Hello,

We sell garden and pool goods under our own brand and have them made under contract. We need a corded robotic pool cleaner that works the floor of a private pool by itself, for families who now push a brush on a pole. We plan 20,000 a year. Our target is 60 euros ex works without the supply box, and the price matters more to us than clever navigation.

The supply box exists. It gives 24 V DC at up to 6.3 A running, and it can swap polarity on a timer. It sends no data. Its floating cable is 9 m long, 11 mm over the foam coat and 7.4 mm over the jacket, with two 1.5 mm² cores.

The robot must work in chlorinated water of 10 to 35 °C, down to 3.5 m. It should pick up leaves and sand, and hold back silt down to 60 micron. Owners must be able to empty and rinse it without tools, and to change how it wanders to suit their pool.

To fit our carton, it may be at most 550 mm long, 520 mm wide and 350 mm high, cable and float aside. It should weigh no more than 6.5 kg dry, without the cable. People will lift it out by hand, hang it up to drain and haul it up by the cable, all while it is full of water. Allow 150 N for each. When it is closed up, a child's finger (IEC 61032 probe 18) must not reach anything driven.

Our maker is a plastics moulder with a small turning shop. Its presses take parts up to about 500 mm long, and it runs no moulds with unscrewing cores. Assembly is by hand. Our repair partners have ordinary screwdrivers, spanners and hex keys, so wear parts must come off with those.

Regards,
Product management

## Design

**What pushes it**

The robot has to pump water through a filter anyway, so the first question is whether to drive the wheels as well. Driven wheels would use little power, but they need a second sealed motor or a sealed gearbox, with more shaft seals. At 60 euros I would rather let the filtered water do the pushing. One pump, one jet and four free wheels do it.

I aim for 4.5 l/s, to be confirmed in a tank. The nozzle mouth is 56 mm across with a flat at its hinge, which leaves about 23.3 cm². The water leaves at 1.93 m/s, and 4.5 kg/s × 1.93 m/s gives 8.7 N.

To come back, the robot needs a second jet. A diverter valve would need an actuator. The supply box can already swap polarity, so I put a propeller on each end of one motor shaft. Whichever way the shaft turns, one propeller blows its outlet flap open while the other sucks the opposite flap shut. The propellers are identical. With 60 mm pitch at 50 rev/s and 26.6 cm² of swept area, one would move 8 l/s without slip, so 4.5 l/s is a reasonable hope.

The jets sit high, about 184 mm above the floor. If the leading wheels catch on something, a level jet would tip the robot over them with 8.7 N × 184 mm = 1.6 N m. I estimate 6 N of weight under water, which resists with only 6 N × 165.5 mm = 1.0 N m. So the jets rise 20 degrees, which cuts the tipping moment to about 0.54 N m and presses the robot down with 3 N.

For wandering without sensors, each outlet is a 74 mm ball in a socket. It swings up to 20 degrees and is locked by a thumb screw. At full aim 3 N act sideways, about what one axle's wet tyres grip. That is meant to bend the path, so that successive runs take different lanes.

**A motor that stays dry**

The box gives 24 V × 6.3 A = 151 W. The cable loses about 1.3 V (18 m of core at 1.5 mm² is 0.21 Ω). I buy a brushed motor set of 0.35 N m at 3,000 rpm, which is 110 W at the shaft. The pump needs about 32 W in the water, 4.5 l/s at 0.07 bar. That leaves room for a simple moulded propeller and for the second one churning behind its shut flap.

The housing is a stainless can between two glass-filled PBT caps, pulled together by four M4 tie rods. A deep-drawn can would need its own tool. Stock 70 × 2 tube, bored to 68 mm, suits the turning shop and leaves a shoulder for the magnet yoke. At 3.5 m the water presses with 0.34 bar. Each cap has an O-ring of 2 mm cord in a 1.6 mm gap, and a twin-lip seal outside its 608 bearing. The seals run on hard-chromed journals at 1.3 m/s. Water round the can carries the motor's heat away.

The cable jacket and a crimped ferrule are cast in resin in one cap. The cores end on solid pins, so water can't creep along strands into the motor. The board that carries the carbons plugs onto these pins with sprung sockets for 15 A, against 14 A at the start. Soldered on, it would tie the carbons to the cable cap. Outside the can, the cable passes an M20 gland in the roof. Gussets under the roof catch the cap flanges and take thrust and cable pull.

Each propeller runs in a 62 mm duct with about 1.2 mm of tip gap. A grille behind each nozzle has slots of 5.9 mm. So has a second one, moulded into the mouth of each shroud, where a sleeve also covers the shaft. It takes about 0.005 bar of the pump's 0.07. The shroud's bore widens both ways from the downstream face of these bars, where the two mould halves meet. If it narrowed toward the duct, the bars would trap its core. A sponge ring closes the joint between duct and pump, and takes up the motor's length tolerance.

**Silt in a shallow box**

Water enters by two inlets in the floor, 56 mm at their narrowest, at 0.9 m/s. A sprung flap on each keeps the dirt in when the pump stops or the robot hangs.

For silt I choose 50 micron polypropylene felt. Two flat sheets of 143 × 330 mm would give 0.094 m² and a face speed of 0.048 m/s. Hot-forming them into 22 pockets gives 0.23 m² in the same plan, and 0.02 m/s. The bags are welded under one PP frame that lies on the tub like a lid and lifts out in one piece. A sponge-bulbed trim on its rim seals against the shell above the seam. A leaky seam then only lets water into the dirty side.

**Shell, chassis and lifting**

Shell and chassis are single ABS mouldings, about 440 and 450 mm long, so both fit the presses. Screwed-on handles would add parts and labour, so the chassis forms a handle at each end, with about 30 mm of finger room. Each is an inverted channel about 10 mm wide and 24.5 mm high. Taken as a simple beam over 165 mm, 150 N in the middle gives 6.2 N m. That is about 13 MPa when lifted upright and 19 MPa when hung on end, against roughly 40 MPa for ABS.

The cable pulls on the shell, so two side latches must carry the chassis and its water. A rib across the tub floor and a gusset behind each catch stiffen the side walls against folding inward.

The wheels are ABS with stretched-on TPE tyres, and turn on two 8 mm stainless axles. With the whole 150 N on one wheel, 43.5 mm from the bush's middle, an axle sees 130 MPa, against about 200 MPa at yield. Acetal bushes keep the axles off the thin chassis walls. Four rollers hang 11 mm below the floor for ledges and drain covers. The brushes are set 0.6 mm above the pool floor. The play at the axles takes up most of that, so they graze it at most and the wheels carry the robot.

The body floods through vents and drains. Two foam blocks high under the roof reduce its weight under water.

Threads in the shell and nozzle collars are tapped after moulding, so no mould needs an unscrewing core. At 80,000 wheels a year and 45 s a shot, one cavity runs 1,000 hours, so single-cavity tools are enough.

**Putting it together**

The bearings are glued to the rotor before any seal comes near. The cable cap goes onto the rotor in the open, where the carbons can be held back. Then the rotor enters the can, and the front cap, shrouds and tie rods close it. The nozzle collars, with their outlets, go onto the shell from outside. Ducts, pump, foam and screen go in from inside. The chassis takes its inlets, rollers, brushes, axles, wheels and filter, and joins the shell. The latch sets are then screwed in from below, and the float and plug go onto the cable last.

To rinse the filter, the owner presses both latch lips, lifts the shell and takes the frame out. A wheel comes off with one screw under a soft plug, while a 7 mm spanner in the open tub holds the axle by two milled flats at its middle. With only a second key in the far screw, the looser of the two would turn first, and the other wheel might come off instead. A brush comes off with two screws.

**Against the brief**

- Size: met, at 480 × about 461 × 317 mm with the wheels' end play, against 550 × 520 × 350 mm.
- Mass: I estimate 5.05 kg. A cautious sum with float and plug comes to 5.75 kg. Both are under 6.5 kg; to be weighed.
- Supply: matched to 24 V and the given cable. The motor's rated 6.3 A leaves no margin, so its draw is to be measured, and the propellers' pitch cut if it is higher. The buyer must say whether the box gives 14 A at the start.
- 3.5 m, and 10 to 35 °C: to be tested, with a leak test on every motor. Chlorine attacks acetal, so latches, bushes, inlet flaps, guide rollers and their keepers need a soak test, or another plastic.
- Leaves and sand: not shown. The inlets' lips stand 17 mm above the pool floor, and pick-up needs a trial.
- Silt: the felt's 50 micron grade meets 60 micron when flat; the hot-formed pockets and the seal at the rim are to be tested. The roof vents and bleed holes let up to 0.13 l/s of unfiltered water past the felt, and still need check valves.
- Lifting, hanging and hauling with 150 N: the handles hold by calculation in mid-span. Their roots, latches, gland and the whole load path are to be pull-tested.
- Finger probe: met when closed, since 5.9 mm slots stop the 8.6 mm probe. With the shell off, the motor screen's 12 mm slots and open edges would let a finger up to the propellers. The instructions must say to unplug first, but a warning won't stop a child, so the grille and sleeve on each shroud keep fingers off all that turns.
- Emptying without tools: met.
- Repair with ordinary tools: met for rollers, brushes, wheels and filter. Met for the motor's carbons too, since two screws free their board once the cable cap is off. The bearings miss it: they are glued to the shaft, so I plan them as one spare with the rotor, which comes out with the same tools but costs more than loose bearings. Release waits until the buyer has agreed to that spare and it is in stock. Changing the pressed-in shaft seals is still to be tried.
- Adjustable wandering: provided, but the bend isn't shown. It and floor coverage are to be tested; if the tyres hold, the balls must swing further.
- Press length and no unscrewing cores: met.
- Price: not costed, and must be before tooling. One motor, free wheels, stock tube for the can and integral handles serve it.

Weak spots remain. The centre of buoyancy lies only about 1 mm above the centre of mass by my estimate, so trim needs a tank trial. An outlet aimed down instead of sideways brings the tipping back, so the socket needs a guide that allows only sideways swing; it isn't in the model yet. Fully blinded bags at 0.07 bar would lift the 0.11 m² frame with nearly 800 N, more than I trust it to take, so owners must rinse before the jet fades. That is no cure: the frame needs a relief valve or stiffer ribs before release.

design.py (build123d, millimetres) builds the pieces and their assembly, and ends with product, the parts list, where each made piece names the folder of its shop programs. Its other words: bodies: what moves as one, the first standing still; joins: how the copies of a body hold; joints: a tree, each at 0 in the pose drawn; stops: copies that meet at the end of a range; rolls: how it runs on the floor; springs: their two ends; cables: drawn only; order: each copy with the way it comes from, and how far; show: about six seconds of the product at work; along: threaded on before the wire is fixed; yearly: how many are made in a year; spec: the ratings, loads, sizes and flows of such a product; drives: what moves each axis. Part 1 of 3:

FILE: design.py
"""Corded jet pool cleaner. X runs along the axles, Y along the travel, Z up from the floor.

A sealed motor under the roof carries a propeller on each shaft end. Water enters by two inlets in the floor, passes two
felt bags and leaves by one nozzle, whose jet drives the robot on four free wheels. Reversing the motor swaps the nozzles.
Each nozzle is a ball in a socket: set aside, its jet bends the robot's path, so that each run takes a new lane.
"""
from functools import cache
from math import cos, hypot, radians, sin, sqrt, tan

from build123d import *


LENGTH, WIDTH, HEIGHT = 480, 460, 317
WALL = 2.5
DRAFT = 0.6  # degrees, on ribs, bosses and bores
LEAN = tan(radians(DRAFT))

# Screws for plastics: thread, length, head diameter, head height, pilot hole, clearance hole, boss diameter
BIG_SCREW, BIG_LENGTH, BIG_HEAD, BIG_PILOT, BIG_CLEAR, BIG_BOSS = 4.2, 13, (8, 3.5), 3.3, 4.8, 8.5
SMALL_SCREW, SMALL_LENGTH, SMALL_HEAD, SMALL_PILOT, SMALL_CLEAR, SMALL_BOSS = 3.5, 9.5, (6.6, 2.9), 2.8, 4.0, 7.2

# Shell
HALF_W, HALF_L, END_R, CORNER_R = 162, 226, 580, 24
RIM_Z, SKIRT_Z = 87, 104
EAVE_X, EAVE_Z, EAVE_END_R, EAVE_CORNER_R = 68, 207.5, 700, 10
EAVE_SLOPE, END_SLOPE = 1.3, 0.77  # run per rise
ROOF_Z, ROOF_R = 224.5, 182
PANEL, PANEL_DEPTH = (96, 240), 1
VENT_D, VENTS = 3, [(0, 106), (0, -106), (37, 0), (-37, 0)]
BOSS_Z, BOSS_TOP_R, BOSS_FOOT_R, BOSS_FOOT_Z = 231, 15.5, 22, 222
FLANK_TOP, FLANK_SLOPE, FLANK_Y, LEDGE_Z = (70, 205), 0.66, (114, 126), 119
BAND_TOP, BAND_FOOT = (31, 156.5), (120, 104)  # y, z
BULGE_X, BULGE_Y, BULGE_KNEE_Z, BULGE_TOP_X, BULGE_TOP_Y, BULGE_TOP_Z = 194, 40, 106, 171, 26, 148
BULGE_SPLAY, BULGE_FALL = 1.25, 0.59
TONGUE = [(41, 75), (57, 94), (80, RIM_Z)]  # y, z of the bulge's lower edge
SCOOP_X, SCOOP_Y, SCOOP_R, SCOOP_CORNER_R, SCOOP_LEAN = 79, 184, 300, 37, 4
APRON_Y, APRON_Z = 203, 75  # in a scoop the shell reaches down over the chassis
SEAT_Y, SEAT_Z, SEAT_TILT, SEAT_HALF_W = 157.6, 183.5, 31, 50.5
LAP, LAP_PLAY, LAP_Z = 1.3, 0.35, 90  # lap joint between shell and chassis
HOLD_DOWN_X, HOLD_DOWN_Y = (-40, 40), (-150, -100, -41, 31, 103, 151)  # ribs on the filter frame's rim
GUIDE_LEAD, GUIDE_Z = 3, 95  # their tapered fingers centre the shell before the lap meets
BLEED_D, BULGE_BLEED_Z, BLEED_RISE = 2, 141.5, 30  # holes that let the air out of the bulges and roller hoods

# Chassis
FLOOR_Z, FLOOR_HALF_L, TUB_HALF_L, NOSE_Z, PART_Z = 28, 168, 176.5, 49, 84
BUMPER_RIBS, CROSS_RIB_Y = (-127, -91, -45, 45, 91, 127), 185
AIR_NOTCHES = (-143, -109, -68, 0, 68, 109, 143)  # let the air out of the bumpers
SPRUE_RING = (3.5, 5.5, 0.5)  # radii, depth
HANDLE_W, HANDLE_Z = 11, 62
DISH_AT, DISH_R, DISH_TOP_R, DISH_Z = (-90, 101), 55, 50, 37
DRAIN_AT, DRAIN_D = (152, 159), 2.5
CATCH_X, CATCH_W, CATCH_Z = 168, 18, 82.6
BRACE_T, BRACE_Z, BRACE_KNEE_X = 1.4, 55, 125  # a rib across the floor and a gusset behind each catch keep the walls from folding in under the latches
HOOD_BLEED_Y = 3.5  # beside the gusset

# Wheels and axles
WHEEL_R = 74.5
AXLE_Y = LENGTH / 2 - WHEEL_R
AXLE_D, AXLE_PLAY, AXLE_THREAD, AXLE_TAP_DRILL, AXLE_THREAD_DEPTH = 8, 0.3, 4, 3.3, 12
AXLE_FLATS = (7, 12)  # across, length: a spanner holds the axle here, in the open tub
BUSH_X, BUSH_FLANGE, BUSH_T, BUSH_LENGTH = 161.5, (36, 20), 3, 8
BUSH_SPIGOT, BUSH_CORNER_R, BUSH_PLAY = (11.2, 15), 5, 0.4  # oblong, so that the bush stands still
WASHER_D, WASHER_T = 30, 2.5
HUB_X = 167.5
HUB_R, SLEEVE_R, SLEEVE_LENGTH = 14.5, 6.6, 32
AXLE_LENGTH = 2 * (HUB_X + SLEEVE_LENGTH + 0.5)
RIM_R, FACE_R, TYRE_FROM, TYRE_TO = 67.5, 64, 16, 57
DISH_CURVE, VANE_TOP = [(5, 42.5), (40, 51.7), (69, 56.5)], [(15, 51.7), (69, 55.9)]  # r, z of the wheel's face
SPOKES, VANES, LUGS = 12, 4, 14
VANE_PLAN, VANE_MIDDLE = [(27, 101), (32, 98), (46, 118), (63, 136), (63, 178), (40, 152), (26, 116)], (40, 132)  # r, angle
TREAD_R, TOOTH_R, LUG_W, OUTER_LUG_Z, INNER_LUG_Z = 73.4, 66.3, 19, 35, 34
TYRE_GRIP, PLUG_GRIP = 1.4, 0.45  # the soft tyre is moulded under its rim's size, the soft plug over its pocket's
BARB, BARB_Z, BARB_LAND = 0.7, 21, 1.6  # on the rim, under the tyre
PLUG_R, PLUG_Z, PLUG_SKIRT_R = 16.5, 46, 12.5

# Nozzles, measured along the jet from the middle of the seat
JET_TILT = 20
FLANGE_R, FLANGE_FLATS = 47.5, (-40, 42)
COLLAR_R, COLLAR_Z, COLLAR_LIP, COLLAR_BELLY = 39, 18, 3, (41.7, 3)  # the belly's r, z
NOZZLE_SCREW_X, NOZZLE_BOSS_Z, DUCT_FLANGE_R = 43, -10, 41
# 4.5 l/s through the mouth give 9 N; at full aim 3.1 N of it push one axle aside, as much as its wet tyres grip
BALL_R, BALL_Z, BALL_PLAY, AIM = 37, 6, 0.2, 20
SOCKET_R, SOCKET_BAND, BALL_SKIRT = BALL_R + BALL_PLAY, (6, 12.5), -23  # degrees ahead of the ball's equator
OUTLET_R, RIM_T, MOUTH_R, MOUTH_Z, BALL_BORE_R = 33, 3, 28, 35, 33.2
THUMB_THREAD, THUMB_PITCH, THUMB_LENGTH, THUMB_BOSS_R, THUMB_BOSS_Y = 5, 0.8, 10, 5.5, 45.5
KNOB_R, KNOB_H, KNOB_DISH = 11.5, 8.5, (6.5, 0.8)  # the dish's radius, depth
FLAP_R, FLAP_T, FLAP_FLAT, FLAP_CORNER_R, FLAP_HINGE, FLAP_OPEN = 31, 3, 24.8, 10, (27.6, MOUTH_Z), 80
FLAP_TAIL, FLAP_TAIL_W = 5, 12  # it stops the open flap, and clears the collar at every aim
PIN_D, PIN_LENGTH, KNUCKLE_R, KNUCKLE_W, EYE_R, EYE_W = 2, 32, 3, 23, 2.5, 4
GRILLE_Z, GRILLE_DEPTH, GRILLE_BARS, GRILLE_PITCH, GRILLE_T = -26, 8, 8, 7.4, 1.5  # slots of 5.9 stop a child's finger (IEC 61032 probe 18)

# Pump
MOTOR_Z, CAN_D, CAN_WALL, CAN_HALF, TUBE_WALL = 166.5, 70, 1, 55, 2  # bored from tube, which leaves a shoulder for the yoke
CAP_R, CAP_T, CAP_HUB_R, CAP_HUB_Z, POST_Z, ROD_R = 38, 3, 13.8, 13.5, 33, 41
ROD_D, ROD_LENGTH = 4, 200
ORING_BORE, ORING_CORD, ORING_SQUEEZE, SPIGOT_STEP, SPIGOT_END = 64, 2, 0.4, -4.4, -6.8
ORING_SEAT_R = CAN_D / 2 - CAN_WALL - ORING_CORD + ORING_SQUEEZE
BEARING, BEARING_FLOOR, BEARING_MOUTH = (8, 22, 7), 3.5, -5  # 608
SEAL, SEAL_FLOOR, SEAL_LEAD = (8, 19, 7), 11.3, 0.8  # radial shaft seal 8 x 19 x 7, with a lead-in of 30 degrees
BORE_STOCK = 0.3
WAVE_T = 1
CAN_SHOULDER = (-48, -45.5)
YOKE, YOKE_WALL, MAGNET_T, STACK_R, STACK = (CAN_SHOULDER[1], 47.8), 2.5, 7, 24, (-28, 17)
COMMUTATOR_R, COMMUTATOR = 11, (31, 43)
SHAFT_D, SHAFT_HALF, SHOULDER_Y, STUB_D, STUB_FLAT, NUT_THREAD = 8, 114, 88.4, 6, 0.5, 5
CHROME = 0.025  # hard chrome on the journals, for the seals to run on
JOURNAL_D = SHAFT_D - 0.02 - 2 * CHROME
ROTOR_BORE, ROTOR_SEAT_D, SHAFT_COLLAR_D, SHAFT_COLLAR_Z = 10, 10.03, 11, -40  # the armature is pressed up to the collar
BEARING_SHOULDERS = (BEARING[2] + WAVE_T - BEARING_FLOOR - CAN_HALF, CAN_HALF + BEARING_FLOOR - BEARING[2])
HUB_WASHER = (6.4, 12, 1.6)
PROP_Y = SHOULDER_Y + HUB_WASHER[2]
THREAD_Y, RELIEF_D, RELIEF_W, STUB_LEAD = 105.5, 3.8, 2, 0.5
SHAFT_LEAD, SEAT_LEAD, CAN_LEAD = (0.3, 0.8), (0.2, 0.8), (0.6, 2.2)  # chamfers that lead seals and the armature in: depth, length
PROP_R, PROP_HUB_R, PROP_LENGTH, PROP_PITCH, BLADES, BLADE_SWEEP, BLADE_T = 29.8, 6.5, 16, 60, 3, 72, 2.4
DUCT_R, DUCT_WALL, SHROUD_FLANGE_R = 31, 3, 36.5
MOUTH_GRILLE, SHAFT_SLEEVE = (-3.5, 0.5), (7, 8.6, 1)  # from, to; bore's and outer radius, gap to the cap's hub
MITRE_GAP, GASKET_T, GASKET_SQUEEZE = 0.2, 4, 1.2  # a sponge ring on each duct takes up the pump's length
MITRE_Z = (MOTOR_Z - SEAT_Z) / sin(radians(JET_TILT))
MITRE_Y = SEAT_Y + MITRE_Z * cos(radians(JET_TILT))
LEAD_D, LEAD_R, CORE_D, CORE_R, CORE_X, TROUGH_W, TROUGH_Z = 7.4, 41, 2.8, 22, 3, 12, 29
JACKET_Z, FERRULE = 15.5, (9.4, 5)  # the jacket ends deep in the resin; a ferrule crimped on it bears on the trough's floor
TERMINAL_D, TERMINAL_LENGTH, TERMINAL_Z = 1.8, 24, 11  # solid pins, which no water creeps along
BOARD_R, BOARD_HOLE_R, BOARD_T, BOARD_Z, BOARD_SCREW, WIRE_HOLE = 30.5, 12.5, 1.6, -10, (17, -14), 2.1
BOARD_KEY = (4, 33.2)  # width, reach: it sets the brushes to the magnets
PIN_SOCKET = (3.2, 7, 4.2, 0.8)  # barrel's diameter and length, flange's diameter and thickness
HOLDER, HOLDER_TAGS, CARBON = (13.5, 28.5, 9, 8), (18, 24), (6, 5)  # from, to, width, height
CLAMP_X, CLAMP_Y, CLAMP_W, CLAMP_Z, CLAMP_EAR_T = 46, 46.5, 16, 197, 3.5
STOP_X, STOP_Z, STOP_ROOT_Y, STOP_PLAY = 22, 194.8, 20, 0.3  # gussets between the caps' flanges take the thrust and the cable's pull
LINER_W, LINER_T, LINER_SQUEEZE, STRAP_T = 8, 1.5, 0.3, 2.4
STRAP_R = CAN_D / 2 + LINER_T - LINER_SQUEEZE
SCREEN_Z, SCREEN_LOW_Z, SCREEN_HALF, SCREEN_BOSS, SCREEN_T = 136, 122, (104, 149), (95, 141), 2
# 0.87 l of foam, high up, leave 6 N on the wheels under water, after the lift of the float (1.9 N) and of the air in handles and hubs (0.7 N)
FOAM_X, FOAM_FOOT_X, FOAM_KNEE_Z, FOAM_TOP_Z, FOAM_HALF = 41, 49, 167, 210, 135

# Inlets, measured up from the lip
INLET_AT, INLET_Z, INLET_R, INLET_BORE_R = (-90, 112), 17, 37, 28.5
INLET_EAR_X, INLET_EAR_Z, INLET_SEAT_Z = 44, 34, 41
VALVE_R, VALVE_T, VALVE_HINGE_Y, VALVE_OPEN, VALVE_TAIL = 32, 2.5, 39, 70, 7
# The spring shuts the flap with 6 N mm, more than its weight asks in any attitude; 1.5 mbar of suction opens it
COIL_D, COIL_WIRE, COIL_TURNS, COIL_PITCH, COIL_LEGS, COIL_PRELOAD = 3.1, 0.5, 14, 0.6, (12, 6), 80
COIL_LENGTH = COIL_TURNS * COIL_PITCH
VALVE_RISE = (COIL_D + COIL_WIRE) / 2  # the hinge above the flap's back
VALVE_HINGE_Z = INLET_SEAT_Z + VALVE_T + VALVE_RISE

# Brushes and guide rollers
BRUSH_AT, BRUSH_SLANT, BRUSH_SCREWS, STRIP = (-55, -145), 9, 174, (186, 11, 4.5)
TUFTS, TUFT_PITCH, TUFT_ROOT, TUFT_TIP = 21, 7.7, 4.6, 8.4
TUFT_END_Z = 0.6  # the tips graze the floor once the axles' play is taken up, and the wheels carry the robot
TUFT_DEPTH, RIDGE = 8, (162.6, 8.6, 9.6)  # the strip's back is raised for the staples
ROLLERS = [(0, -72, 0), (0, 72, 180), (-147, 0, 0), (147, 0, 180)]  # x, y, side of the keeper
ROLLER_R, ROLLER_W, ROLLER_Z, ROLLER_PIN, WELL_W, WELL_R = 23, 6.5, 40, 5, 10, 26
KEEPER_SCREW_X, KEEPER = 15, (17, 13, 2.5)

# Filter. Its 22 pockets have 0.23 m2, which 4.5 l/s cross at 0.02 m/s
FRAME_T, FRAME_RIM, FRAME_RIM_T, FRAME_RIM_Z = 2, 6.1, 1.8, 101.5  # the rim lies FRAME_RIM inside the shell's skin
FRAME_Z = LAP_Z + FRAME_T
FRAME_RIB_H, FRAME_RIB_END_H, SPINE_HALF, FIN_AT, FIN_DEPTH = 8, 3.5, 60, (120, 85), 7
KEEL_HALF, KEEL_Z = 35, 72
TRIM_T, TRIM_LEG, TRIM_GRIP, TRIM_SQUEEZE = 1.5, 5, 0.15, 0.5  # an edge trim grips the rim, and the shell's ribs press on its back
TRIM_BULB = [(2.5, 0), (5, 3), (5, 5), (1, 11)]  # out and up; the shell's skirt squeezes it by 1.5
FELT_T, FELT_FLANGE = 1, (8, 151, 165)  # x from, x to, half length
POCKET_FOOT, POCKET_TOP, POCKET_Z = (16, 146), (52, 106), 131.5  # x from, x to
POCKETS, POCKET_PITCH, POCKET_GAP, POCKET_TAPER, POCKET_END = 10, 24, 6, 5.5, 160

# Latches
PIVOT_X, PIVOT_Z, LATCH_PIN, LATCH_HALF_W, LATCH_OPEN = 166, 100, (3, 36), 14, 18
HEEL_R, CHEEK_LEAD = 2.9, 2  # the cheeks' round heels swing clear of the shell, and their feet slide past the chassis' step
HOOK_X, HOOK_Z, LIP_X, LIP_HALF, LIP_Z = 164.5, CATCH_Z - 0.3, 184, 31, 71
BRACKET_Z, BRACKET_T, BRACKET_SCREW = 106, 4, (171, 42)
SPRING_X, SPRING_D, SPRING_WIRE, SPRING_COILS, SPRING_FREE = 178, 7.5, 0.7, 8, 33
SPRING_FITTED = BRACKET_Z - HOOK_Z

# Cable, gland and float
CABLE_D, GLAND_THREAD, GLAND_PITCH, GLAND_SHANK, GLAND_AF = 11, 20, 1.5, 9, 26  # M20 x 1.5
GUARD_FROM, GUARD_BEND_R, GUARD_BEND, GUARD_HEADING, GUARD_TURNS = 34, 46, 69, -28, 7
FLOAT_R, FLOAT_END_R, FLOAT_HALF, FLOAT_AT, FLOAT_WAY = 32.5, 20.5, 51, (185, -140, 246), (0.93, -0.34, -0.12)
WELD_BEAD = 0.4
PLUG_AT = (470, -160, 12)


# ---------------------------------------------------------------- shapes that many pieces use

def polygon(points):
    return Face(Wire.make_polygon(points))


def turned(profile):
    """A profile of (r, z) corners revolved about Z."""
    return Solid.revolve(polygon([(r, 0, z) for r, z in profile]), 360, Axis.Z)


def lofted(*faces):
    return Solid.make_loft([face.outer_wire() for face in faces], ruled=True)


def along_x(points, start, end):
    return Solid.extrude(polygon([(start, y, z) for y, z in points]), (end - start, 0, 0))


def along_y(points, start, end):
    return Solid.extrude(polygon([(x, start, z) for x, z in points]), (0, end - start, 0))


def both_sides(points):
    """Half an outline and its mirror image."""
    return [*points, *[(-a, b) for a, b in reversed(points)]]


def box(x0, x1, y0, y1, z0, z1):
    return Solid.make_box(x1 - x0, y1 - y0, z1 - z0, Plane((x0, y0, z0)))


def rod(r, start, end):
    way = Vector(end) - Vector(start)
    return Solid.make_cylinder(r, way.length, Plane(start, z_dir=way))


def post(r, tip, root, x=0, y=0):
    """A round boss or core pin: radius r at its tip, drafted toward its root."""
    return turned([(0, tip), (r, tip), (r + LEAN * abs(root - tip), root), (0, root)]).moved(Location((x, y, 0)))


def oblong(x0, x1, y0, y1, z, corner=0):
    face = polygon([(x0, y0, z), (x1, y0, z), (x1, y1, z), (x0, y1, z)])
    return face.fillet_2d(corner, face.vertices()) if corner else face


def rib(x0, x1, y0, y1, tip, root, corner=0):
    """A rib, pad or pocket: the given size at its tip, drafted toward its root."""
    g = LEAN * abs(root - tip)
    return lofted(oblong(x0, x1, y0, y1, tip, corner), oblong(x0 - g, x1 + g, y0 - g, y1 + g, root, corner and corner + g))


def plan(half_w, half_l, end_r, corner_r, z, y=0):
    """Straight sides, bowed ends and round corners."""
    cx = half_w - corner_r
    rise = sqrt((end_r - corner_r) ** 2 - cx ** 2)
    cy, way = half_l - end_r + rise, Vector(cx, rise).normalized()
    side, middle, end = [Vector(cx, cy) + v * corner_r for v in (Vector(1, 0), (way + Vector(1, 0)).normalized(), way)]
    edges = []
    for s in (1, -1):
        at = lambda p, sx, sy: (s * sx * p.X, y + s * sy * p.Y, z)
        edges += [Edge.make_line(at(side, 1, -1), at(side, 1, 1)),
                  Edge.make_three_point_arc(at(side, 1, 1), at(middle, 1, 1), at(end, 1, 1)),
                  Edge.make_three_point_arc(at(end, 1, 1), (0, y + s * half_l, z), at(end, -1, 1)),
                  Edge.make_three_point_arc(at(end, -1, 1), at(middle, -1, 1), at(side, -1, 1))]
    return Face(Wire(edges))


def polar(r, angle):
    return r * cos(radians(angle)), r * sin(radians(angle))


def ball(r):
    """A sphere about a nozzle's swivel."""
    return Solid.make_sphere(r).moved(Location((0, 0, BALL_Z)))


def on_ball(r, angle):
    """r, z on that sphere, so many degrees ahead of its equator."""
    across, along = polar(r, angle)
    return across, BALL_Z + along


def hexagon(across, z0, z1):
    """A hexagon with chamfered corners."""
    r, edge = across / sqrt(3), across / 16
    prism = Solid.extrude(polygon([(*polar(r, 60 * k), z0) for k in range(6)]), (0, 0, z1 - z0))
    return prism & turned([(0, z0), (across / 2 - 0.1, z0), (r + 0.1, z0 + edge), (r + 0.1, z1 - edge), (across / 2 - 0.1, z1), (0, z1)])


ENDS = [Rot(0, 0, 180), Rot(0, 0, 0)]  # front and rear, or left and right


def twice(*shapes):
    return [shape.moved(end) for end in ENDS for shape in shapes]


JET = Location((0, SEAT_Y, SEAT_Z)) * Rot(JET_TILT, 0, 0) * Plane((0, 0, 0), x_dir=(-1, 0, 0), z_dir=(0, 1, 0)).location
PUMP = Plane((0, 0, MOTOR_Z), x_dir=(-1, 0, 0), z_dir=(0, 1, 0)).location
RODS = [polar(ROD_R, 45 + 90 * k) for k in range(4)]


def behind_seat(depth=0.0):
    """In a nozzle's frame: all that lies more than depth behind the shell's seat."""
    return box(-150, 150, -150, 150, -200, -depth).moved(Rot(JET_TILT - SEAT_TILT, 0, 0))


# ---------------------------------------------------------------- shell

def rim_plan(inset, z):
    return plan(HALF_W - inset, HALF_L - inset, END_R - inset, CORNER_R - inset, z)


def scoop_plan(grow, z):
    """The finger room behind a handle."""
    return plan(SCOOP_X + grow, 70 + grow, SCOOP_R + grow, SCOOP_CORNER_R + grow, z, SCOOP_Y + 70)


def deck(*levels):
    """The outline of the rim less both scoops, through levels of (inset from the rim, inset from the scoops, z)."""
    return lofted(*[rim_plan(inset, z) for inset, _, z in levels]).cut(*twice(lofted(*[scoop_plan(grow, z) for _, grow, z in levels])))


def round_frame(*levels):
    """The outline of the filter frame's rim, through levels of (outward, z)."""
    return deck(*[(FRAME_RIM - out + LEAN * (z - FRAME_Z), FRAME_RIM + 0.55 - out + LEAN * (z - FRAME_Z), z) for out, z in levels])


def crown(inset):
    return rod(ROOF_R - inset, (0, -260, ROOF_Z - ROOF_R), (0, 260, ROOF_Z - ROOF_R))


def bulge(w):
    """The faceted cover of a latch, w inside its skin."""
    slope = (BULGE_X - BULGE_TOP_X) / (BULGE_TOP_Z - BULGE_KNEE_Z)
    x, top = BULGE_X - w, BULGE_TOP_Z - w
    knee = BULGE_KNEE_Z - w * (hypot(1, slope) - 1) / slope
    ridge = BULGE_TOP_Y - w * (hypot(1, BULGE_FALL) - 1) / BULGE_FALL
    nose = BULGE_Y - w * (hypot(1, BULGE_SPLAY) - BULGE_SPLAY)
    footprint = lambda g, z: polygon([(px, py, z) for py, px in both_sides([(nose + g + 45 * BULGE_SPLAY, 100), (nose + g + 45 * BULGE_SPLAY, x - 45), (nose + g - 10 * BULGE_SPLAY, x + 10)])])
    with BuildPart() as body:
        add(along_y([(105, 60 - w), (x + 0.8, 60 - w), (x, knee), (x - slope * (top - knee), top), (105, top)], -120, 120))
        add(along_x(both_sides([(ridge + 90, 50), (ridge + 90, top - 90 * BULGE_FALL), (ridge, top)]), 90, 210), mode=Mode.INTERSECT)
        add(lofted(footprint(1.8, 50), footprint(-1.4, 150)), mode=Mode.INTERSECT)
        if not w:
            fillet([e for e in body.edges() if e.center().X > 106 and e.center().Z > 61 and abs(e.center().Y) < 90], 2)
    return body.part


def flank(w):
    """The recess in the shell's side, which leaves a band standing round the bulge."""
    floor = lambda z: FLANK_TOP[0] + FLANK_SLOPE * (FLANK_TOP[1] - z) - w * hypot(1, FLANK_SLOPE)
    low, high, out = LEDGE_Z - w * 0.7, 212, 40
    sheet = lambda dx, dy, dz: polygon([(floor(z) + dx, s * (y + dy + w), z) for s, y, z in
                                        ((1, FLANK_Y[0], low - dz), (1, FLANK_Y[1], high), (-1, FLANK_Y[1], high), (-1, FLANK_Y[0], low - dz))])
    band = lambda x, g: polygon([(x, y, z) for y, z in both_sides([(BAND_FOOT[0] + g, 90), (BAND_FOOT[0] + g, BAND_FOOT[1] + g * 0.6), (BAND_TOP[0] + g * 0.3, BAND_TOP[1] + g)])])
    with BuildPart() as recess:
        add(lofted(sheet(0, 0, 0), sheet(out, 11, 6)))
        fillet([e for e in recess.edges() if e.center().Z < high - 1 and e.center().X < floor(e.center().Z) + out - 1], 2 + w)
        add(lofted(band(80, 4 - w), band(200, -9 - w)), mode=Mode.SUBTRACT)
    return recess.part


@cache
def shell_form(w):
    """The shell as a solid, w inside its skin, reaching below the rim."""
    knee, eave, top = SKIRT_Z - 0.39 * w, EAVE_Z - 0.74 * w, ROOF_Z + 3
    end = lambda z: HALF_L - END_SLOPE * (z - SKIRT_Z) - w * hypot(1, END_SLOPE)
    eave_x = EAVE_X - 0.68 * w
    lean = tan(radians(SCOOP_LEAN))
    scoop = lofted(scoop_plan(w - lean * (RIM_Z - 60), 60), scoop_plan(w + lean * (160 - RIM_Z), 160))
    channel = lambda g, z: oblong(-SEAT_HALF_W - w - g, SEAT_HALF_W + w + g, -70, 70, z)
    seat = lofted(channel(0, -w), channel(8, 24))
    seat = seat.fillet(1.5 + w, seat.edges().group_by(Axis.Z)[0].filter_by(Axis.Y)).moved(JET * Rot(JET_TILT - SEAT_TILT, 0, 0))
    # each recess, the radius of the blend at its edge, and the edges that take it
    recesses = [(scoop, 1.8, lambda e: e.center().Z > 66),
                (seat, 1.5, lambda e: e.length > 50 and abs(e.center().X) > 40),
                (flank(w), 1.5, lambda e: e.length > 100 and abs(e.center().X) > 100)]
    with BuildPart() as form:
        add(lofted(rim_plan(w - LEAN * (RIM_Z - 65), 65), rim_plan(w + LEAN * (knee - RIM_Z), knee),
                   plan(eave_x, end(eave), EAVE_END_R, EAVE_CORNER_R - w, eave),
                   plan(eave_x - EAVE_SLOPE * (top - eave), end(top), EAVE_END_R, EAVE_CORNER_R - w, top)))
        add(crown(w and w + 0.7) + box(-200, 200, -260, 260, 40, 200), mode=Mode.INTERSECT)
        if not w:
            fillet([e for e in form.edges() if abs(e.center().Z - knee) < 0.01], 2.5)
        for recess, radius, blended in recesses:
            whole, pair = form.part, twice(recess)
            add(pair, mode=Mode.SUBTRACT)
            if not w:
                fillet(new_edges(whole, *pair, combined=form.part).filter_by(blended), radius)
    return form.part


def below_rim():
    """What lies under the shell's lower edge."""
    tongue = along_x(both_sides([(300, 30), (300, RIM_Z), *reversed(TONGUE)]), HALF_W + 0.6, 260)
    corners = [e for e in tongue.edges().filter_by(Axis.X) if abs(e.center().Y) < TONGUE[-1][0] - 1]
    with BuildPart() as below:
        add(box(-HALF_W - 0.6, HALF_W + 0.6, -300, 300, 30, RIM_Z))
        add(twice(tongue.fillet(4, corners)))
        add(along_x(both_sides([(APRON_Y + 10, RIM_Z + 3), (APRON_Y, APRON_Z)]), -100, 100), mode=Mode.SUBTRACT)
    return below.part


def nozzle_holes():
    """Level holes, so that slides can form them; they clear the ball on both faces of the tilted wall."""
    rise, drop = BALL_Z * cos(radians(SEAT_TILT - JET_TILT)), WALL / 2 * sin(radians(SEAT_TILT))
    r = sqrt(BALL_R ** 2 - rise ** 2) + 0.6
    with BuildPart() as holes:
        with BuildSketch(Plane((0, SEAT_Y - 26, SEAT_Z), x_dir=(1, 0, 0), z_dir=(0, 1, 0))):
            with Locations((0, BALL_Z * sin(radians(SEAT_TILT - JET_TILT)) * cos(radians(SEAT_TILT)) + drop / 2)):
                Ellipse(r, r * cos(radians(SEAT_TILT)) + drop / 2)
            with Locations((0, WALL / 2 * sin(radians(JET_TILT)))):
                with GridLocations(2 * NOZZLE_SCREW_X, 0, 2, 1):
                    Circle(SMALL_BOSS / 2 + 0.6)
        extrude(amount=150)
    return holes.solids()


def bulge_bleed():
    """Where the bleed hole starts on the inside of a bulge's cross wall, and its way."""
    across, up = polar(1, BLEED_RISE)
    return Vector(HALF_W - WALL - LEAN * (BULGE_BLEED_Z - RIM_Z), 0, BULGE_BLEED_Z), Vector(across, 0, up)


def make_shell(drilled=True):
    inside = HALF_W - WALL
    skin, skin_bulge = shell_form(WALL / 2), bulge(WALL / 2)
    can = rod(CAN_D / 2, (0, -100, MOTOR_Z), (0, 100, MOTOR_Z))
    with BuildPart() as shell:
        add(shell_form(0))
        add(twice(bulge(0)))
        add(rib(-PANEL[0] / 2, PANEL[0] / 2, -PANEL[1] / 2, PANEL[1] / 2, 212, 230, 4) - crown(PANEL_DEPTH), mode=Mode.SUBTRACT)
        add(shell_form(WALL), mode=Mode.SUBTRACT)
        # a wall across each bulge keeps unfiltered water out
        add(twice(bulge(WALL) & along_y([(100, 70), (inside + LEAN * (RIM_Z - 70), 70), (inside - LEAN * (150 - RIM_Z), 150), (100, 150)], -120, 120)), mode=Mode.SUBTRACT)
        add(twice(bulge(WALL) & along_y([(HALF_W + 0.1, 70), (210, 70), (210, 150), (HALF_W + 0.1 + LEAN * 80, 150)], -120, 120)), mode=Mode.SUBTRACT)
        add(below_rim(), mode=Mode.SUBTRACT)
        # the lap starts with a chamfer, and ends in a ramp for the filter's seal
        lap = lofted(rim_plan(LAP - 0.35, 80), rim_plan(LAP - 0.3, RIM_Z), rim_plan(LAP, RIM_Z + 1), rim_plan(LAP + 0.05, FRAME_Z - 0.5), rim_plan(WALL + 0.5, FRAME_Z + 2.5))
        add(lap.cut(*twice(lofted(scoop_plan(WALL + 0.6, 79), scoop_plan(WALL + 0.9, 96)))), mode=Mode.SUBTRACT)
        # gland boss
        boss = turned([(0, BOSS_Z - GLAND_SHANK), (13, BOSS_Z - GLAND_SHANK), (13.2, BOSS_FOOT_Z + 0.5), (BOSS_FOOT_R, BOSS_FOOT_Z - 0.5), (BOSS_TOP_R, BOSS_Z), (0, BOSS_Z)])
        add(boss.fillet(1.5, boss.edges().filter_by(GeomType.CIRCLE).sort_by(Axis.Z)[-1:]))
        add(turned([(12.9, 215), (19.5, 215), (19, 221.5), (14.6, 227.5), (13.2, 227.5)]), mode=Mode.SUBTRACT)
        add(rod(GLAND_THREAD / 2, (0, 0, 210), (0, 0, 240)), mode=Mode.SUBTRACT)
        if drilled:
            start, along = bulge_bleed()
            add([rod(VENT_D / 2, (x, y, 210), (x, y, 240)) for x, y in VENTS] + twice(rod(BLEED_D / 2, start - along * 2, start + along * 5.3)), mode=Mode.SUBTRACT)
        add(twice(*nozzle_holes()), mode=Mode.SUBTRACT)
        # motor saddles, which also stop the upper tie rods from turning, and the bosses of its clamps
        saddle = rib(-CLAMP_X, CLAMP_X, CLAMP_Y - 0.7, CLAMP_Y + 0.7, CLAMP_Z + 0.8, 225) + rib(-23, 23, CLAMP_Y - 0.6, CLAMP_Y + 0.6, 189, CLAMP_Z + 9)
        saddle = saddle - can - rib(-LEAD_D / 2 - 0.6, LEAD_D / 2 + 0.6, 30, 60, MOTOR_Z + LEAD_R + LEAD_D / 2 + 1, 180)
        bosses = [post(BIG_BOSS / 2, CLAMP_Z, 225, s * CLAMP_X, CLAMP_Y) for s in (-1, 1)]
        end = CAN_HALF - STOP_PLAY
        profile = along_x([(CLAMP_Y, STOP_Z), (end - 1, STOP_Z), (end, STOP_Z + 1), (end + LEAN * (ROOF_Z - STOP_Z), ROOF_Z), (STOP_ROOT_Y, ROOF_Z)], -30, 30)
        end_stops = [rib(s * STOP_X - 0.7, s * STOP_X + 0.7, 0, CAN_HALF + 1, STOP_Z, 225) & profile for s in (-1, 1)]
        add(twice(saddle.fuse(*bosses, *end_stops) & crown(WALL - 0.3)))
        add(twice(*[post(BIG_PILOT / 2 - 0.1, 214.5, CLAMP_Z - 1, s * CLAMP_X, CLAMP_Y) for s in (-1, 1)]), mode=Mode.SUBTRACT)
        # bosses of the screen and the latch brackets
        x, y = SCREEN_BOSS
        add(twice(*[post(BIG_BOSS / 2, SCREEN_Z + SCREEN_T, 185, x, s * y) & skin for s in (-1, 1)]))
        add(twice(*[post(BIG_PILOT / 2 - 0.1, 172, SCREEN_Z, x, s * y) for s in (-1, 1)]), mode=Mode.SUBTRACT)
        x, y = BRACKET_SCREW
        add(twice(*[post(BIG_BOSS / 2, BRACKET_Z + BRACKET_T, 150, x, s * y) & skin_bulge for s in (-1, 1)]))
        add(twice(*[post(BIG_PILOT / 2 - 0.15, 133, BRACKET_Z, x, s * y) for s in (-1, 1)]), mode=Mode.SUBTRACT)
        # ribs hold the filter frame down, and their fingers reach inside its rim
        inner, seat = -FRAME_RIM_T - TRIM_T - 0.4, FRAME_RIM_Z + TRIM_T - TRIM_SQUEEZE
        reach = FRAME_RIM - inner + GUIDE_LEAD + 1.5
        fingers = round_frame((inner - GUIDE_LEAD, GUIDE_Z), (inner, seat - 1), (inner + 0.15, seat + 1)) + box(-200, 200, -260, 260, seat, 170)
        ribs = [rib(HALF_W - reach, HALF_W - 1, y - 0.55, y + 0.55, GUIDE_Z, 150) & (skin + skin_bulge) for y in HOLD_DOWN_Y]
        ribs += [rib(x - 0.5, x + 0.5, SCOOP_Y + 2 - reach, SCOOP_Y + 4, GUIDE_Z, 160) & skin for x in HOLD_DOWN_X]
        add(twice(*[blade & fingers for blade in ribs]))
    return shell.part


# ---------------------------------------------------------------- chassis

BRUSH = Location((*BRUSH_AT, 0)) * Rot(0, 0, BRUSH_SLANT)
WELLS = [Location((x, y, 0)) * Rot(0, 0, turn) for x, y, turn in ROLLERS]
INLET = Location((*INLET_AT, INLET_Z))


def chassis_form(inset, taper, low, high, behind=WALL + 0.8):
    """The chassis' outline, inset at the parting, less both scoops; taper 1 narrows it downward, -1 upward."""
    lean = lambda z: taper * LEAN * (PART_Z - z)
    body = lofted(rim_plan(inset + lean(low), low), rim_plan(inset + lean(high), high))
    return body.cut(*twice(lofted(scoop_plan(behind + lean(low), low), scoop_plan(behind + lean(high), high))))


def tub_end(z):
    """The tub's end walls lean out past the axles."""
    return FLOOR_HALF_L + (TUB_HALF_L - FLOOR_HALF_L) * (z - FLOOR_Z) / (LAP_Z - FLOOR_Z)


def tub(grow, low, high):
    def level(z):
        x, y = HALF_W - 0.5 - WALL + grow - LEAN * (PART_Z - z), tub_end(z) - WALL + grow
        return oblong(-x, x, -y, y, z, 2 + grow)
    return lofted(level(low), level(high))


def roller_well(w):
    """The hood over a guide roller with the pockets of its keeper; w = 0 gives the room, WALL the outside."""
    half, r, low = WELL_W / 2 + w, WELL_R + w, FLOOR_Z + (1 if w else -1)
    with BuildPart() as well:
        add(rib(-half, half, -r - 0.5, r + 0.5, ROLLER_Z + r + 1, low))
        add(rod(r, (-20, 0, ROLLER_Z), (20, 0, ROLLER_Z)) + along_x(both_sides([(r + 0.4, low - 1), (r - 0.02, ROLLER_Z + 1)]), -20, 20), mode=Mode.INTERSECT)
        add(rib(0, WELL_W / 2 + KEEPER[0] + 0.2 + w, -KEEPER[1] / 2 - 0.3 - w, KEEPER[1] / 2 + 0.3 + w, ROLLER_Z + KEEPER[2] / 2 + w, low))
        add(rib(-WELL_W / 2 - 4 - w * 1.2, WELL_W / 2 + 1.8 + w, -ROLLER_PIN / 2 - 0.15 - w, ROLLER_PIN / 2 + 0.15 + w, ROLLER_Z + ROLLER_PIN / 2 + w, low))
    return well.part


def dish(w):
    return turned([(0, FLOOR_Z - 1 + w), (DISH_R + 0.6 + w * 0.6, FLOOR_Z - 1 + w), (DISH_TOP_R + w * 0.6, DISH_Z + w), (0, DISH_Z + w)]).moved(Location((*DISH_AT, 0)))


def axle_holes():
    y, z = [(size + BUSH_PLAY) / 2 for size in BUSH_SPIGOT]
    hole = Solid.extrude(oblong(-y, y, -z, z, 156, BUSH_CORNER_R + BUSH_PLAY / 2), (0, 0, 74))
    return [hole.moved(Plane((0, s * AXLE_Y, WHEEL_R), x_dir=(0, 1, 0), z_dir=(1, 0, 0)).location) for s in (-1, 1)]


def bumper_pocket():
    """The room under a bumper, before its ribs."""
    return chassis_form(0.5 + WALL + 0.4, -1, 20, LAP_Z - WALL, 2 * WALL + 0.8) & along_x([(tub_end(20), 20), (240, 20), (240, 95), (tub_end(95), 95)], -170, 170)


def air_notches():
    """Channels in the deck, from each room under a bumper to the tub."""
    section = both_sides([(1, LAP_Z - WALL - 1.5), (1.6, LAP_Z + 1)])
    return [along_y(section, 170, CROSS_RIB_Y + 4 if abs(x) > BUMPER_RIBS[-1] else TUB_HALF_L + 1.2).moved(Location((x, 0, 0))) for x in AIR_NOTCHES]


def brace():
    """The rib across the floor, and its gussets, which pass over the side rollers' hoods."""
    half, knee, top = BRACE_T / 2, BRACE_KNEE_X, LAP_Z - 1.5
    slope = along_y([(knee - 2, ROLLER_Z), (knee - 2, BRACE_Z), (HALF_W - 8, top), (HALF_W, top), (HALF_W, ROLLER_Z)], -5, 5)
    return [rib(-knee - 2, knee + 2, -half, half, BRACE_Z, FLOOR_Z + WALL - 1), *twice(rib(knee, HALF_W - WALL, -half, half, LAP_Z, ROLLER_Z) & slope)]


def make_chassis():
    step, floor, lip = RIM_Z, FLOOR_Z + WALL, LAP + LAP_PLAY
    length, width, height = STRIP
    ribs = [rib(x - 0.6, x + 0.6, 160, 240, 10, 95) for x in BUMPER_RIBS]
    ribs += [rib(x0, x1, CROSS_RIB_Y - 0.6, CROSS_RIB_Y + 0.6, FLOOR_Z, 95) for x0, x1 in ((-170, BUMPER_RIBS[0] - 1), (BUMPER_RIBS[-1] + 1, 170))]
    with BuildPart() as chassis:
        add(chassis_form(0.5, 1, FLOOR_Z, PART_Z))
        add(chassis_form(0.5, -1, PART_Z, step))
        add(deck((lip, WALL + 0.85, step - 1), (lip + 0.04, WALL + 0.9, LAP_Z - 1.5), (lip + 0.3, WALL + 1.8, LAP_Z)))  # the lap, with a lead-in
        # a handle bridges each scoop
        with BuildPart(mode=Mode.PRIVATE) as handle:
            add(lofted(rim_plan(0.9 + LEAN * (PART_Z - HANDLE_Z), HANDLE_Z), rim_plan(0.9, PART_Z), rim_plan(2.2, step - 0.5)))
            add(lofted(rim_plan(HANDLE_W, HANDLE_Z), rim_plan(HANDLE_W + LEAN * (PART_Z - HANDLE_Z), PART_Z), rim_plan(HANDLE_W - 1.2, step - 0.5)), mode=Mode.SUBTRACT)
            add(lofted(rim_plan(3.2, HANDLE_Z - 1), rim_plan(3.5, PART_Z)) - lofted(rim_plan(HANDLE_W - 2, HANDLE_Z - 1), rim_plan(HANDLE_W - 2.3, PART_Z)), mode=Mode.SUBTRACT)
            add(lofted(scoop_plan(WALL + 2, 50), scoop_plan(WALL + 2, 95)), mode=Mode.INTERSECT)
        add(twice(handle.part))
        # the bumpers rise toward the ends, and are open and ribbed from below
        add(twice(along_x([(FLOOR_HALF_L, FLOOR_Z), (HALF_L + 2, NOSE_Z + 1), (HALF_L + 2, 20), (FLOOR_HALF_L, 20)], -170, 170)), mode=Mode.SUBTRACT)
        add(twice(*bumper_pocket().cut(*ribs).solids()), mode=Mode.SUBTRACT)
        add(tub(0, floor, 100), mode=Mode.SUBTRACT)
        add(twice(*air_notches()), mode=Mode.SUBTRACT)
        # inlet dishes, roller wells and brush grooves stand up from the floor
        add(twice(dish(WALL), *[post(BIG_BOSS / 2, INLET_Z + INLET_EAR_Z, floor, INLET_AT[0] + s * INLET_EAR_X, INLET_AT[1]) for s in (-1, 1)]))
        add([shape.moved(well) for well in WELLS for shape in (roller_well(WALL), post(SMALL_BOSS / 2, ROLLER_Z + 11.5, floor, KEEPER_SCREW_X))])
        add(brace())
        add(twice(rib(-length / 2 - 3.4, length / 2 + 3.4, -width / 2 - 2.7, width / 2 + 2.7, FLOOR_Z + height + WALL, floor - 1, 3).moved(BRUSH),
                  rib(-RIDGE[0] / 2 - 3, RIDGE[0] / 2 + 3, -RIDGE[1] / 2 - 2.5, RIDGE[1] / 2 + 2.5, FLOOR_Z + RIDGE[2] + WALL, floor, 3).moved(BRUSH),
                  *[post(SMALL_BOSS / 2, 43, floor, s * BRUSH_SCREWS / 2).moved(BRUSH) for s in (-1, 1)]))
        add(twice(dish(0), rod(INLET_R + 0.3, (*INLET_AT, 30), (*INLET_AT, 45)),
                  *[post(BIG_PILOT / 2 - 0.05, DISH_Z + WALL, 55, INLET_AT[0] + s * INLET_EAR_X, INLET_AT[1]) for s in (-1, 1)]), mode=Mode.SUBTRACT)
        add([shape.moved(well) for well in WELLS for shape in (roller_well(0), post(SMALL_PILOT / 2 - 0.05, ROLLER_Z + 9.5, ROLLER_Z, KEEPER_SCREW_X),
                                                              post(BLEED_D / 2, ROLLER_Z + WELL_R - 1, ROLLER_Z + WELL_R + 2 * WALL, 0, HOOD_BLEED_Y))], mode=Mode.SUBTRACT)
        add(twice(rib(-length / 2 - 1, length / 2 + 1, -width / 2 - 0.3, width / 2 + 0.3, FLOOR_Z + height, FLOOR_Z - 1, 1).moved(BRUSH),
                  rib(-RIDGE[0] / 2 - 0.8, RIDGE[0] / 2 + 0.8, -RIDGE[1] / 2 - 0.3, RIDGE[1] / 2 + 0.3, FLOOR_Z + RIDGE[2] + 0.3, FLOOR_Z, 1).moved(BRUSH),
                  *[post(SMALL_PILOT / 2 - 0.05, 41, 30, s * BRUSH_SCREWS / 2).moved(BRUSH) for s in (-1, 1)]), mode=Mode.SUBTRACT)
        inner, outer, depth = SPRUE_RING
        add(turned([(inner - 0.2, FLOOR_Z), (inner, FLOOR_Z + depth), (outer - 0.2, FLOOR_Z + depth), (outer, FLOOR_Z)]), mode=Mode.SUBTRACT)
        x, y = DRAIN_AT
        add(twice(*[rod(DRAIN_D / 2, (s * x, y, 20), (s * x, y, 40)) for s in (-1, 1)], *axle_holes()), mode=Mode.SUBTRACT)
        # catches for the latches, with a ramp on top
        add(twice(along_y([(HALF_W - 1.5, CATCH_Z), (CATCH_X, CATCH_Z), (CATCH_X, PART_Z), (CATCH_X - 3.5, step - 0.7), (HALF_W - 1.5, step - 0.7)], -CATCH_W / 2, CATCH_W / 2)))
    return chassis.part


def make_brush_strip():
    length, width, height = STRIP
    with BuildPart() as strip:
        add(rib(-length / 2, length / 2, -width / 2, width / 2, 0, height, 1))
        add(rib(-RIDGE[0] / 2, RIDGE[0] / 2, -RIDGE[1] / 2, RIDGE[1] / 2, RIDGE[2], height, 2))
        add([box(s * length / 2 - 11.5, s * length / 2 + 11.5, -width, width, -1, height - WALL) for s in (-1, 1)], mode=Mode.SUBTRACT)
        with GridLocations(TUFT_PITCH, 0, TUFTS, 1):
            add(post(TUFT_ROOT / 2 - 0.08, TUFT_DEPTH, -1), mode=Mode.SUBTRACT)
        with GridLocations(BRUSH_SCREWS, 0, 2, 1):
            Cylinder(SMALL_CLEAR / 2, 3 * height, mode=Mode.SUBTRACT)
    return strip.part


def make_bristles():
    """Each tuft is one solid, and its staple is left out."""
    root, tip = TUFT_DEPTH, TUFT_END_Z - FLOOR_Z
    with BuildPart() as bristles:
        with GridLocations(TUFT_PITCH, 0, TUFTS, 1):
            add(turned([(0, root), (TUFT_ROOT / 2 - 0.04, root), (TUFT_ROOT / 2, 0), (TUFT_TIP / 2, tip), (0, tip)]))
    return bristles.part


def make_guide_roller():
    half, bore = ROLLER_W / 2, ROLLER_PIN / 2 + 0.15
    side = [(bore + 0.05, WELL_W / 2 - 0.5), (bore + 2.1, WELL_W / 2 - 0.5), (bore + 2.4, 1.2), (ROLLER_R - 4, 1.2), (ROLLER_R - 3.3, half), (ROLLER_R - 1.5, half - 0.4), (ROLLER_R - 0.3, 1.4)]
    with BuildPart() as roller:
        add(turned([*side, (ROLLER_R, 0), *[(r, -z) for r, z in reversed(side)], (bore, 0)]))
    return roller.part

def make_roller_keeper():
    length, width, height = KEEPER
    with BuildPart() as keeper:
        with BuildSketch(Plane.XY.offset(-height / 2)):
            with Locations((WELL_W / 2 - 0.2 + length / 2, 0)):
                RectangleRounded(length, width, 1)
            with Locations((KEEPER_SCREW_X, 0)):
                Circle(SMALL_CLEAR / 2, mode=Mode.SUBTRACT)
        extrude(amount=height)
        add(rod(ROLLER_PIN / 2, (-WELL_W / 2 - 3.6, 0, 0), (WELL_W / 2 + 1.5, 0, 0)))
        chamfer(keeper.edges().sort_by(Axis.X)[0], 0.5)
    return keeper.part


def hinge_pin_hole(d, y, z, half=20):
    return rod(d / 2, (-half, y, z), (half, y, z))


def tail_face(hinge, angle, along, half):
    """y, z on the face of a flap's tail that meets its stop, with the flap open."""
    c, s = polar(1, angle)
    return hinge[0] + along * c - half * s, hinge[1] - along * s - half * c


def make_inlet():
    lip, top = (INLET_R - 0.5 - INLET_BORE_R) / 2, INLET_EAR_Z + WALL
    middle = INLET_BORE_R + lip
    near, far = [tail_face((VALVE_HINGE_Y, VALVE_HINGE_Z), VALVE_OPEN, along, VALVE_RISE + VALVE_T) for along in (KNUCKLE_R + 0.7, VALVE_TAIL + 1.5)]
    with BuildPart() as inlet:
        with BuildSketch(Plane.XZ):  # a double wall, joined by the rolled lip
            with BuildLine():
                Polyline((INLET_BORE_R, lip), (INLET_BORE_R - 0.45, INLET_SEAT_Z), (INLET_BORE_R + 1.7, INLET_SEAT_Z), (INLET_BORE_R + WALL, lip))
                ThreePointArc((INLET_BORE_R + WALL, lip), (middle, WALL), (middle + lip - WALL, lip))
                Polyline((middle + lip - WALL, lip), (INLET_R - 2.4, top), (INLET_R, top), (middle + lip, lip))
                ThreePointArc((middle + lip, lip), (middle, 0), (INLET_BORE_R, lip))
            make_face()
        revolve(axis=Axis.Z)
        with BuildSketch(Plane.XY.offset(INLET_EAR_Z)):
            SlotCenterToCenter(2 * INLET_EAR_X, 12)
            Circle(INLET_R - 1, mode=Mode.SUBTRACT)
            with GridLocations(2 * INLET_EAR_X, 0, 2, 1):
                Circle(BIG_CLEAR / 2, mode=Mode.SUBTRACT)
        extrude(amount=WALL)
        add(box(-PIN_LENGTH / 2 - 0.5, PIN_LENGTH / 2 + 0.5, 25, VALVE_HINGE_Y + 6, INLET_EAR_Z, top) - rod(INLET_R - 2.3, (0, 0, 0), (0, 0, 60)))
        add(along_x([(INLET_R - 2.3, far[1]), (INLET_R - 2.2, near[1]), near, far], -KNUCKLE_W / 2, KNUCKLE_W / 2))  # the stop of the flap's tails
        add(rib(-COIL_LENGTH / 2 - 1.7, COIL_LENGTH / 2 + 1.7, VALVE_HINGE_Y + 3.5, VALVE_HINGE_Y + 5.5, VALVE_HINGE_Z - VALVE_RISE, top - 1))  # the rest of the spring's leg
        for x in (-PIN_LENGTH / 2, PIN_LENGTH / 2 - EYE_W):
            add(rib(x, x + EYE_W, VALVE_HINGE_Y - 2.8, VALVE_HINGE_Y + 2.8, VALVE_HINGE_Z + 2.8, top - 1))
        add(hinge_pin_hole(PIN_D - 0.05, VALVE_HINGE_Y, VALVE_HINGE_Z), mode=Mode.SUBTRACT)
    return inlet.part


def make_inlet_flap():
    """z = 0 lies on the hinge. The spring lies between the two knuckles."""
    gap, back = COIL_LENGTH / 2 + COIL_WIRE / 2 + 0.4, -VALVE_RISE
    with BuildPart() as flap:
        with BuildSketch(Plane.XY.offset(back - VALVE_T)):
            Circle(VALVE_R)
            with Locations((0, VALVE_HINGE_Y + VALVE_TAIL)):
                Rectangle(KNUCKLE_W, 20, align=(Align.CENTER, Align.MAX))
            with Locations((0, VALVE_HINGE_Y)):
                Rectangle(2 * gap, 10, align=(Align.CENTER, Align.MIN), mode=Mode.SUBTRACT)
            with Locations((0, VALVE_HINGE_Y + 2.7)):
                Rectangle(2 * gap + 3.4, 10, align=(Align.CENTER, Align.MIN), mode=Mode.SUBTRACT)
        extrude(amount=VALVE_T)
        for x0, x1 in ((-KNUCKLE_W / 2, -gap), (gap, KNUCKLE_W / 2)):
            lug = rod(EYE_R, (x0, VALVE_HINGE_Y, 0), (x1, VALVE_HINGE_Y, 0)) + box(x0, x1, VALVE_HINGE_Y - EYE_R, VALVE_HINGE_Y + EYE_R, back - 1, 0)
            add(lug & rib(x0 + 0.06, x1 - 0.06, VALVE_HINGE_Y - 4, VALVE_HINGE_Y + 4, EYE_R + 0.1, back - 1))
        add(hinge_pin_hole(PIN_D + 0.3, VALVE_HINGE_Y, 0), mode=Mode.SUBTRACT)
    return flap.part


def make_inlet_spring():
    """Wound about X. The coil is drawn as its envelope."""
    half, r, z = COIL_LENGTH / 2, COIL_WIRE / 2, -COIL_D / 2
    with BuildPart() as spring:
        add(turned([(-z - r, -half - r), (-z + r + 0.01, -half - r), (-z + r + 0.01, half + r), (-z - r, half + r)]).moved(Rot(0, 90, 0)))
        add([rod(r - 0.01, (-half, -COIL_LEGS[0], z), (-half, 0, z)), rod(r - 0.01, (half, 0, z), (half, COIL_LEGS[1], z))])
    return spring.part


# ---------------------------------------------------------------- wheels

def wheel_face(w):
    """All that lies behind the wheel's dished face, w inside its skin."""
    middle, between, rim = [(r, z - w) for r, z in DISH_CURVE]
    with BuildPart() as face:
        with BuildSketch(Plane.XZ):
            with BuildLine():
                ThreePointArc(middle, between, rim)
                Polyline(rim, (rim[0], -5), (0, -5), (0, middle[1]), middle)
            make_face()
        revolve(axis=Axis.Z)
    return face.part


@cache
def wheel_skin(w):
    """The dished face with its swept vanes."""
    def outline(size, z):
        middle = Vector(*polar(*VANE_MIDDLE), z)
        a, b, c, d, e, f, g = [middle + (Vector(*polar(*corner), z) - middle) * size for corner in VANE_PLAN]
        return Face(Wire([Edge.make_line(a, b), Edge.make_three_point_arc(b, c, d), Edge.make_line(d, e), Edge.make_three_point_arc(e, f, g), Edge.make_line(g, a)]))
    (r0, z0), (r1, z1) = VANE_TOP
    vane = lofted(outline(1.3 - w * 0.05, 44 - w), outline(0.9 - w * 0.05, 57 - w)) & turned([(r0, 30), (r0, z0 - w), (r1 - 1, z1 - w), (r1 - 1, 30)])
    return wheel_face(w).fuse(*[vane.moved(Rot(0, 0, 360 / VANES * k)) for k in range(VANES)])


def make_wheel():
    bore, shoulder = (AXLE_D + AXLE_PLAY) / 2, TYRE_TO - 4
    spoke = rib(HUB_R - 2, RIM_R - 1, -0.55, 0.55, 5, 60) & along_y([(10, 6), (HUB_R, 6), (RIM_R - 3, TYRE_FROM + 2), (RIM_R, TYRE_FROM + 2), (RIM_R, 61), (10, 61)], -5, 5)
    room = turned([(0, -1), (RIM_R - 2, -1), (RIM_R - 2.7, shoulder - 2.5), (FACE_R - 2.4, shoulder - 1.5), (FACE_R - 2.5, 59), (0, 59)])
    room = room.cut(post(HUB_R - 0.2, 0, 60), turned([(0, PLUG_Z - 6), (HUB_R, PLUG_Z - 6), (PLUG_R + 3.5, PLUG_Z - 2.5), (PLUG_R + 3.5, 60), (0, 60)]),
                    *[spoke.moved(Rot(0, 0, 360 / SPOKES * k)) for k in range(SPOKES)])
    # the sleeve that runs on the axle stands in a pocket under the plug
    pocket = turned([(SLEEVE_R + 0.3, WALL), (PLUG_SKIRT_R - 0.45, WALL), (PLUG_SKIRT_R, PLUG_Z - 10), (PLUG_SKIRT_R, PLUG_Z - 2.5), (PLUG_R + 0.8, PLUG_Z - 2.5), (PLUG_R + 1.4, 60), (0, 60), (0, -1),
                     (bore + 0.6, -1), (bore + 0.6, 0), (bore + 0.19, 0.5), (bore, BARB_Z), (bore + 0.11, SLEEVE_LENGTH), (SLEEVE_R, SLEEVE_LENGTH)])
    web = rib(SLEEVE_R - 1, PLUG_SKIRT_R + 0.5, -0.6, 0.6, SLEEVE_LENGTH - 2, 1)
    with BuildPart() as wheel:
        add(turned([(0, 0), (RIM_R - 5, 0), (RIM_R - 5, TYRE_FROM), (RIM_R - 0.06, TYRE_FROM), (RIM_R, BARB_Z), (RIM_R + BARB, BARB_Z), (RIM_R + BARB, BARB_Z + BARB_LAND),
                    (RIM_R - 0.05, BARB_Z + 5), (RIM_R - 0.4, shoulder - 0.6), (RIM_R - 1, shoulder), (FACE_R, shoulder), (FACE_R - 0.1, 60), (0, 60)]))
        add(wheel_skin(0), mode=Mode.INTERSECT)
        add(room & wheel_skin(WALL), mode=Mode.SUBTRACT)
        add(pocket.cut(*[web.moved(Rot(0, 0, 90 * k)) for k in range(4)]), mode=Mode.SUBTRACT)
    return wheel.part


def tread(r, teeth):
    """The tyre's crowned section of radius r; with teeth it runs on past the outer wall."""
    middle, end = (TYRE_FROM + TYRE_TO) / 2, WIDTH / 2 - HUB_X
    shoulder = sqrt(r ** 2 - (TYRE_TO - 1.2 - middle) ** 2)  # the crown is part of a sphere
    seat, lip, edge = RIM_R - TYRE_GRIP, FACE_R - TYRE_GRIP, shoulder - 1.2
    if teeth:
        inside = [(edge - 1.6, end), (TOOTH_R, end), (TOOTH_R - 0.3, TYRE_TO - 1), (RIM_R + 0.3, TYRE_TO - 2), (RIM_R + 0.3, TYRE_FROM + 0.4)]
    else:
        inside = [(edge, TYRE_TO), (lip + 0.6, TYRE_TO), (lip, TYRE_TO - 1), (lip, TYRE_TO - 4), (seat - 0.4, TYRE_TO - 4), (seat, TYRE_FROM)]
    start, stop = (shoulder, TYRE_FROM + 1.2), (shoulder, TYRE_TO - 1.2)
    with BuildPart() as band:
        with BuildSketch(Plane.XZ):
            with BuildLine():
                ThreePointArc(start, (r, middle), stop)
                Polyline(stop, *inside, (edge, inside[-1][1]), start)
            make_face()
        revolve(axis=Axis.Z)
    return band.part


def make_tyre():
    half, end = LUG_W / 2, WIDTH / 2 - HUB_X
    outer = along_x(both_sides([(half - 4.5, OUTER_LUG_Z), (half, TYRE_TO - 9), (half - 2, TYRE_TO - 1), (half - 4.5, end + 1)]), FACE_R, 80)
    inner = along_x(both_sides([(half - 3.5, INNER_LUG_Z), (half - 0.5, TYRE_FROM - 1)]), FACE_R, 80)
    outer = outer.fillet(5, outer.edges().filter_by(Axis.X).group_by(Axis.Z)[0]) & tread(WHEEL_R, True)
    inner = inner.fillet(5, inner.edges().filter_by(Axis.X).group_by(Axis.Z)[-1]) & tread(WHEEL_R, True)
    with BuildPart() as tyre:
        add(tread(TREAD_R, False))
        with PolarLocations(0, LUGS, 90):
            add(outer)
        with PolarLocations(0, LUGS, 90 + 180 / LUGS):
            add(inner)
    return tyre.part


def make_hub_plug():
    with BuildPart() as plug:
        with BuildSketch(Plane.XZ):
            with BuildLine():
                Polyline((0, 1.2), (PLUG_SKIRT_R - 2, 0.4), (PLUG_SKIRT_R - 1.7, -7), (PLUG_SKIRT_R - 0.5, -7), (PLUG_SKIRT_R + PLUG_GRIP + 0.25, -4.5),
                         (PLUG_SKIRT_R + PLUG_GRIP - 0.05, -4.5), (PLUG_SKIRT_R + PLUG_GRIP, 0), (PLUG_R, 0), (PLUG_R - 0.1, 1.5))
                TangentArc((0, 3.4), (PLUG_R - 0.1, 1.5), tangent=(1, 0))
                Line((0, 3.4), (0, 1.2))
            make_face()
        revolve(axis=Axis.Z)
    return plug.part


def make_axle():
    with BuildPart() as axle:
        Cylinder(AXLE_D / 2, AXLE_LENGTH)
        chamfer(axle.edges().filter_by(GeomType.CIRCLE), 0.5)
        tip, core = AXLE_LENGTH / 2 - AXLE_THREAD_DEPTH - 3, AXLE_TAP_DRILL / 2
        hole = turned([(0, tip - 0.6 * core), (core, tip), (core, tip + 3), (AXLE_THREAD / 2, tip + 3), (AXLE_THREAD / 2, AXLE_LENGTH / 2), (0, AXLE_LENGTH / 2)])
        add([hole, hole.moved(Rot(180, 0, 0))], mode=Mode.SUBTRACT)
        across, length = AXLE_FLATS
        add(twice(box(across / 2, AXLE_D, -AXLE_D, AXLE_D, -length / 2, length / 2)), mode=Mode.SUBTRACT)
    return axle.part


def make_axle_bush():
    bore, x, y = (AXLE_D + AXLE_PLAY) / 2, BUSH_SPIGOT[0] / 2, BUSH_SPIGOT[1] / 2
    with BuildPart() as bush:
        with BuildSketch():
            RectangleRounded(*BUSH_FLANGE, 4)
        extrude(amount=BUSH_T)
        add(rib(-x, x, -y, y, BUSH_T - BUSH_LENGTH, 1, BUSH_CORNER_R))
        add(turned([(0, -9), (bore, -9), (bore, BUSH_T - 0.5), (bore + 0.5, BUSH_T), (0, BUSH_T)]), mode=Mode.SUBTRACT)
    return bush.part
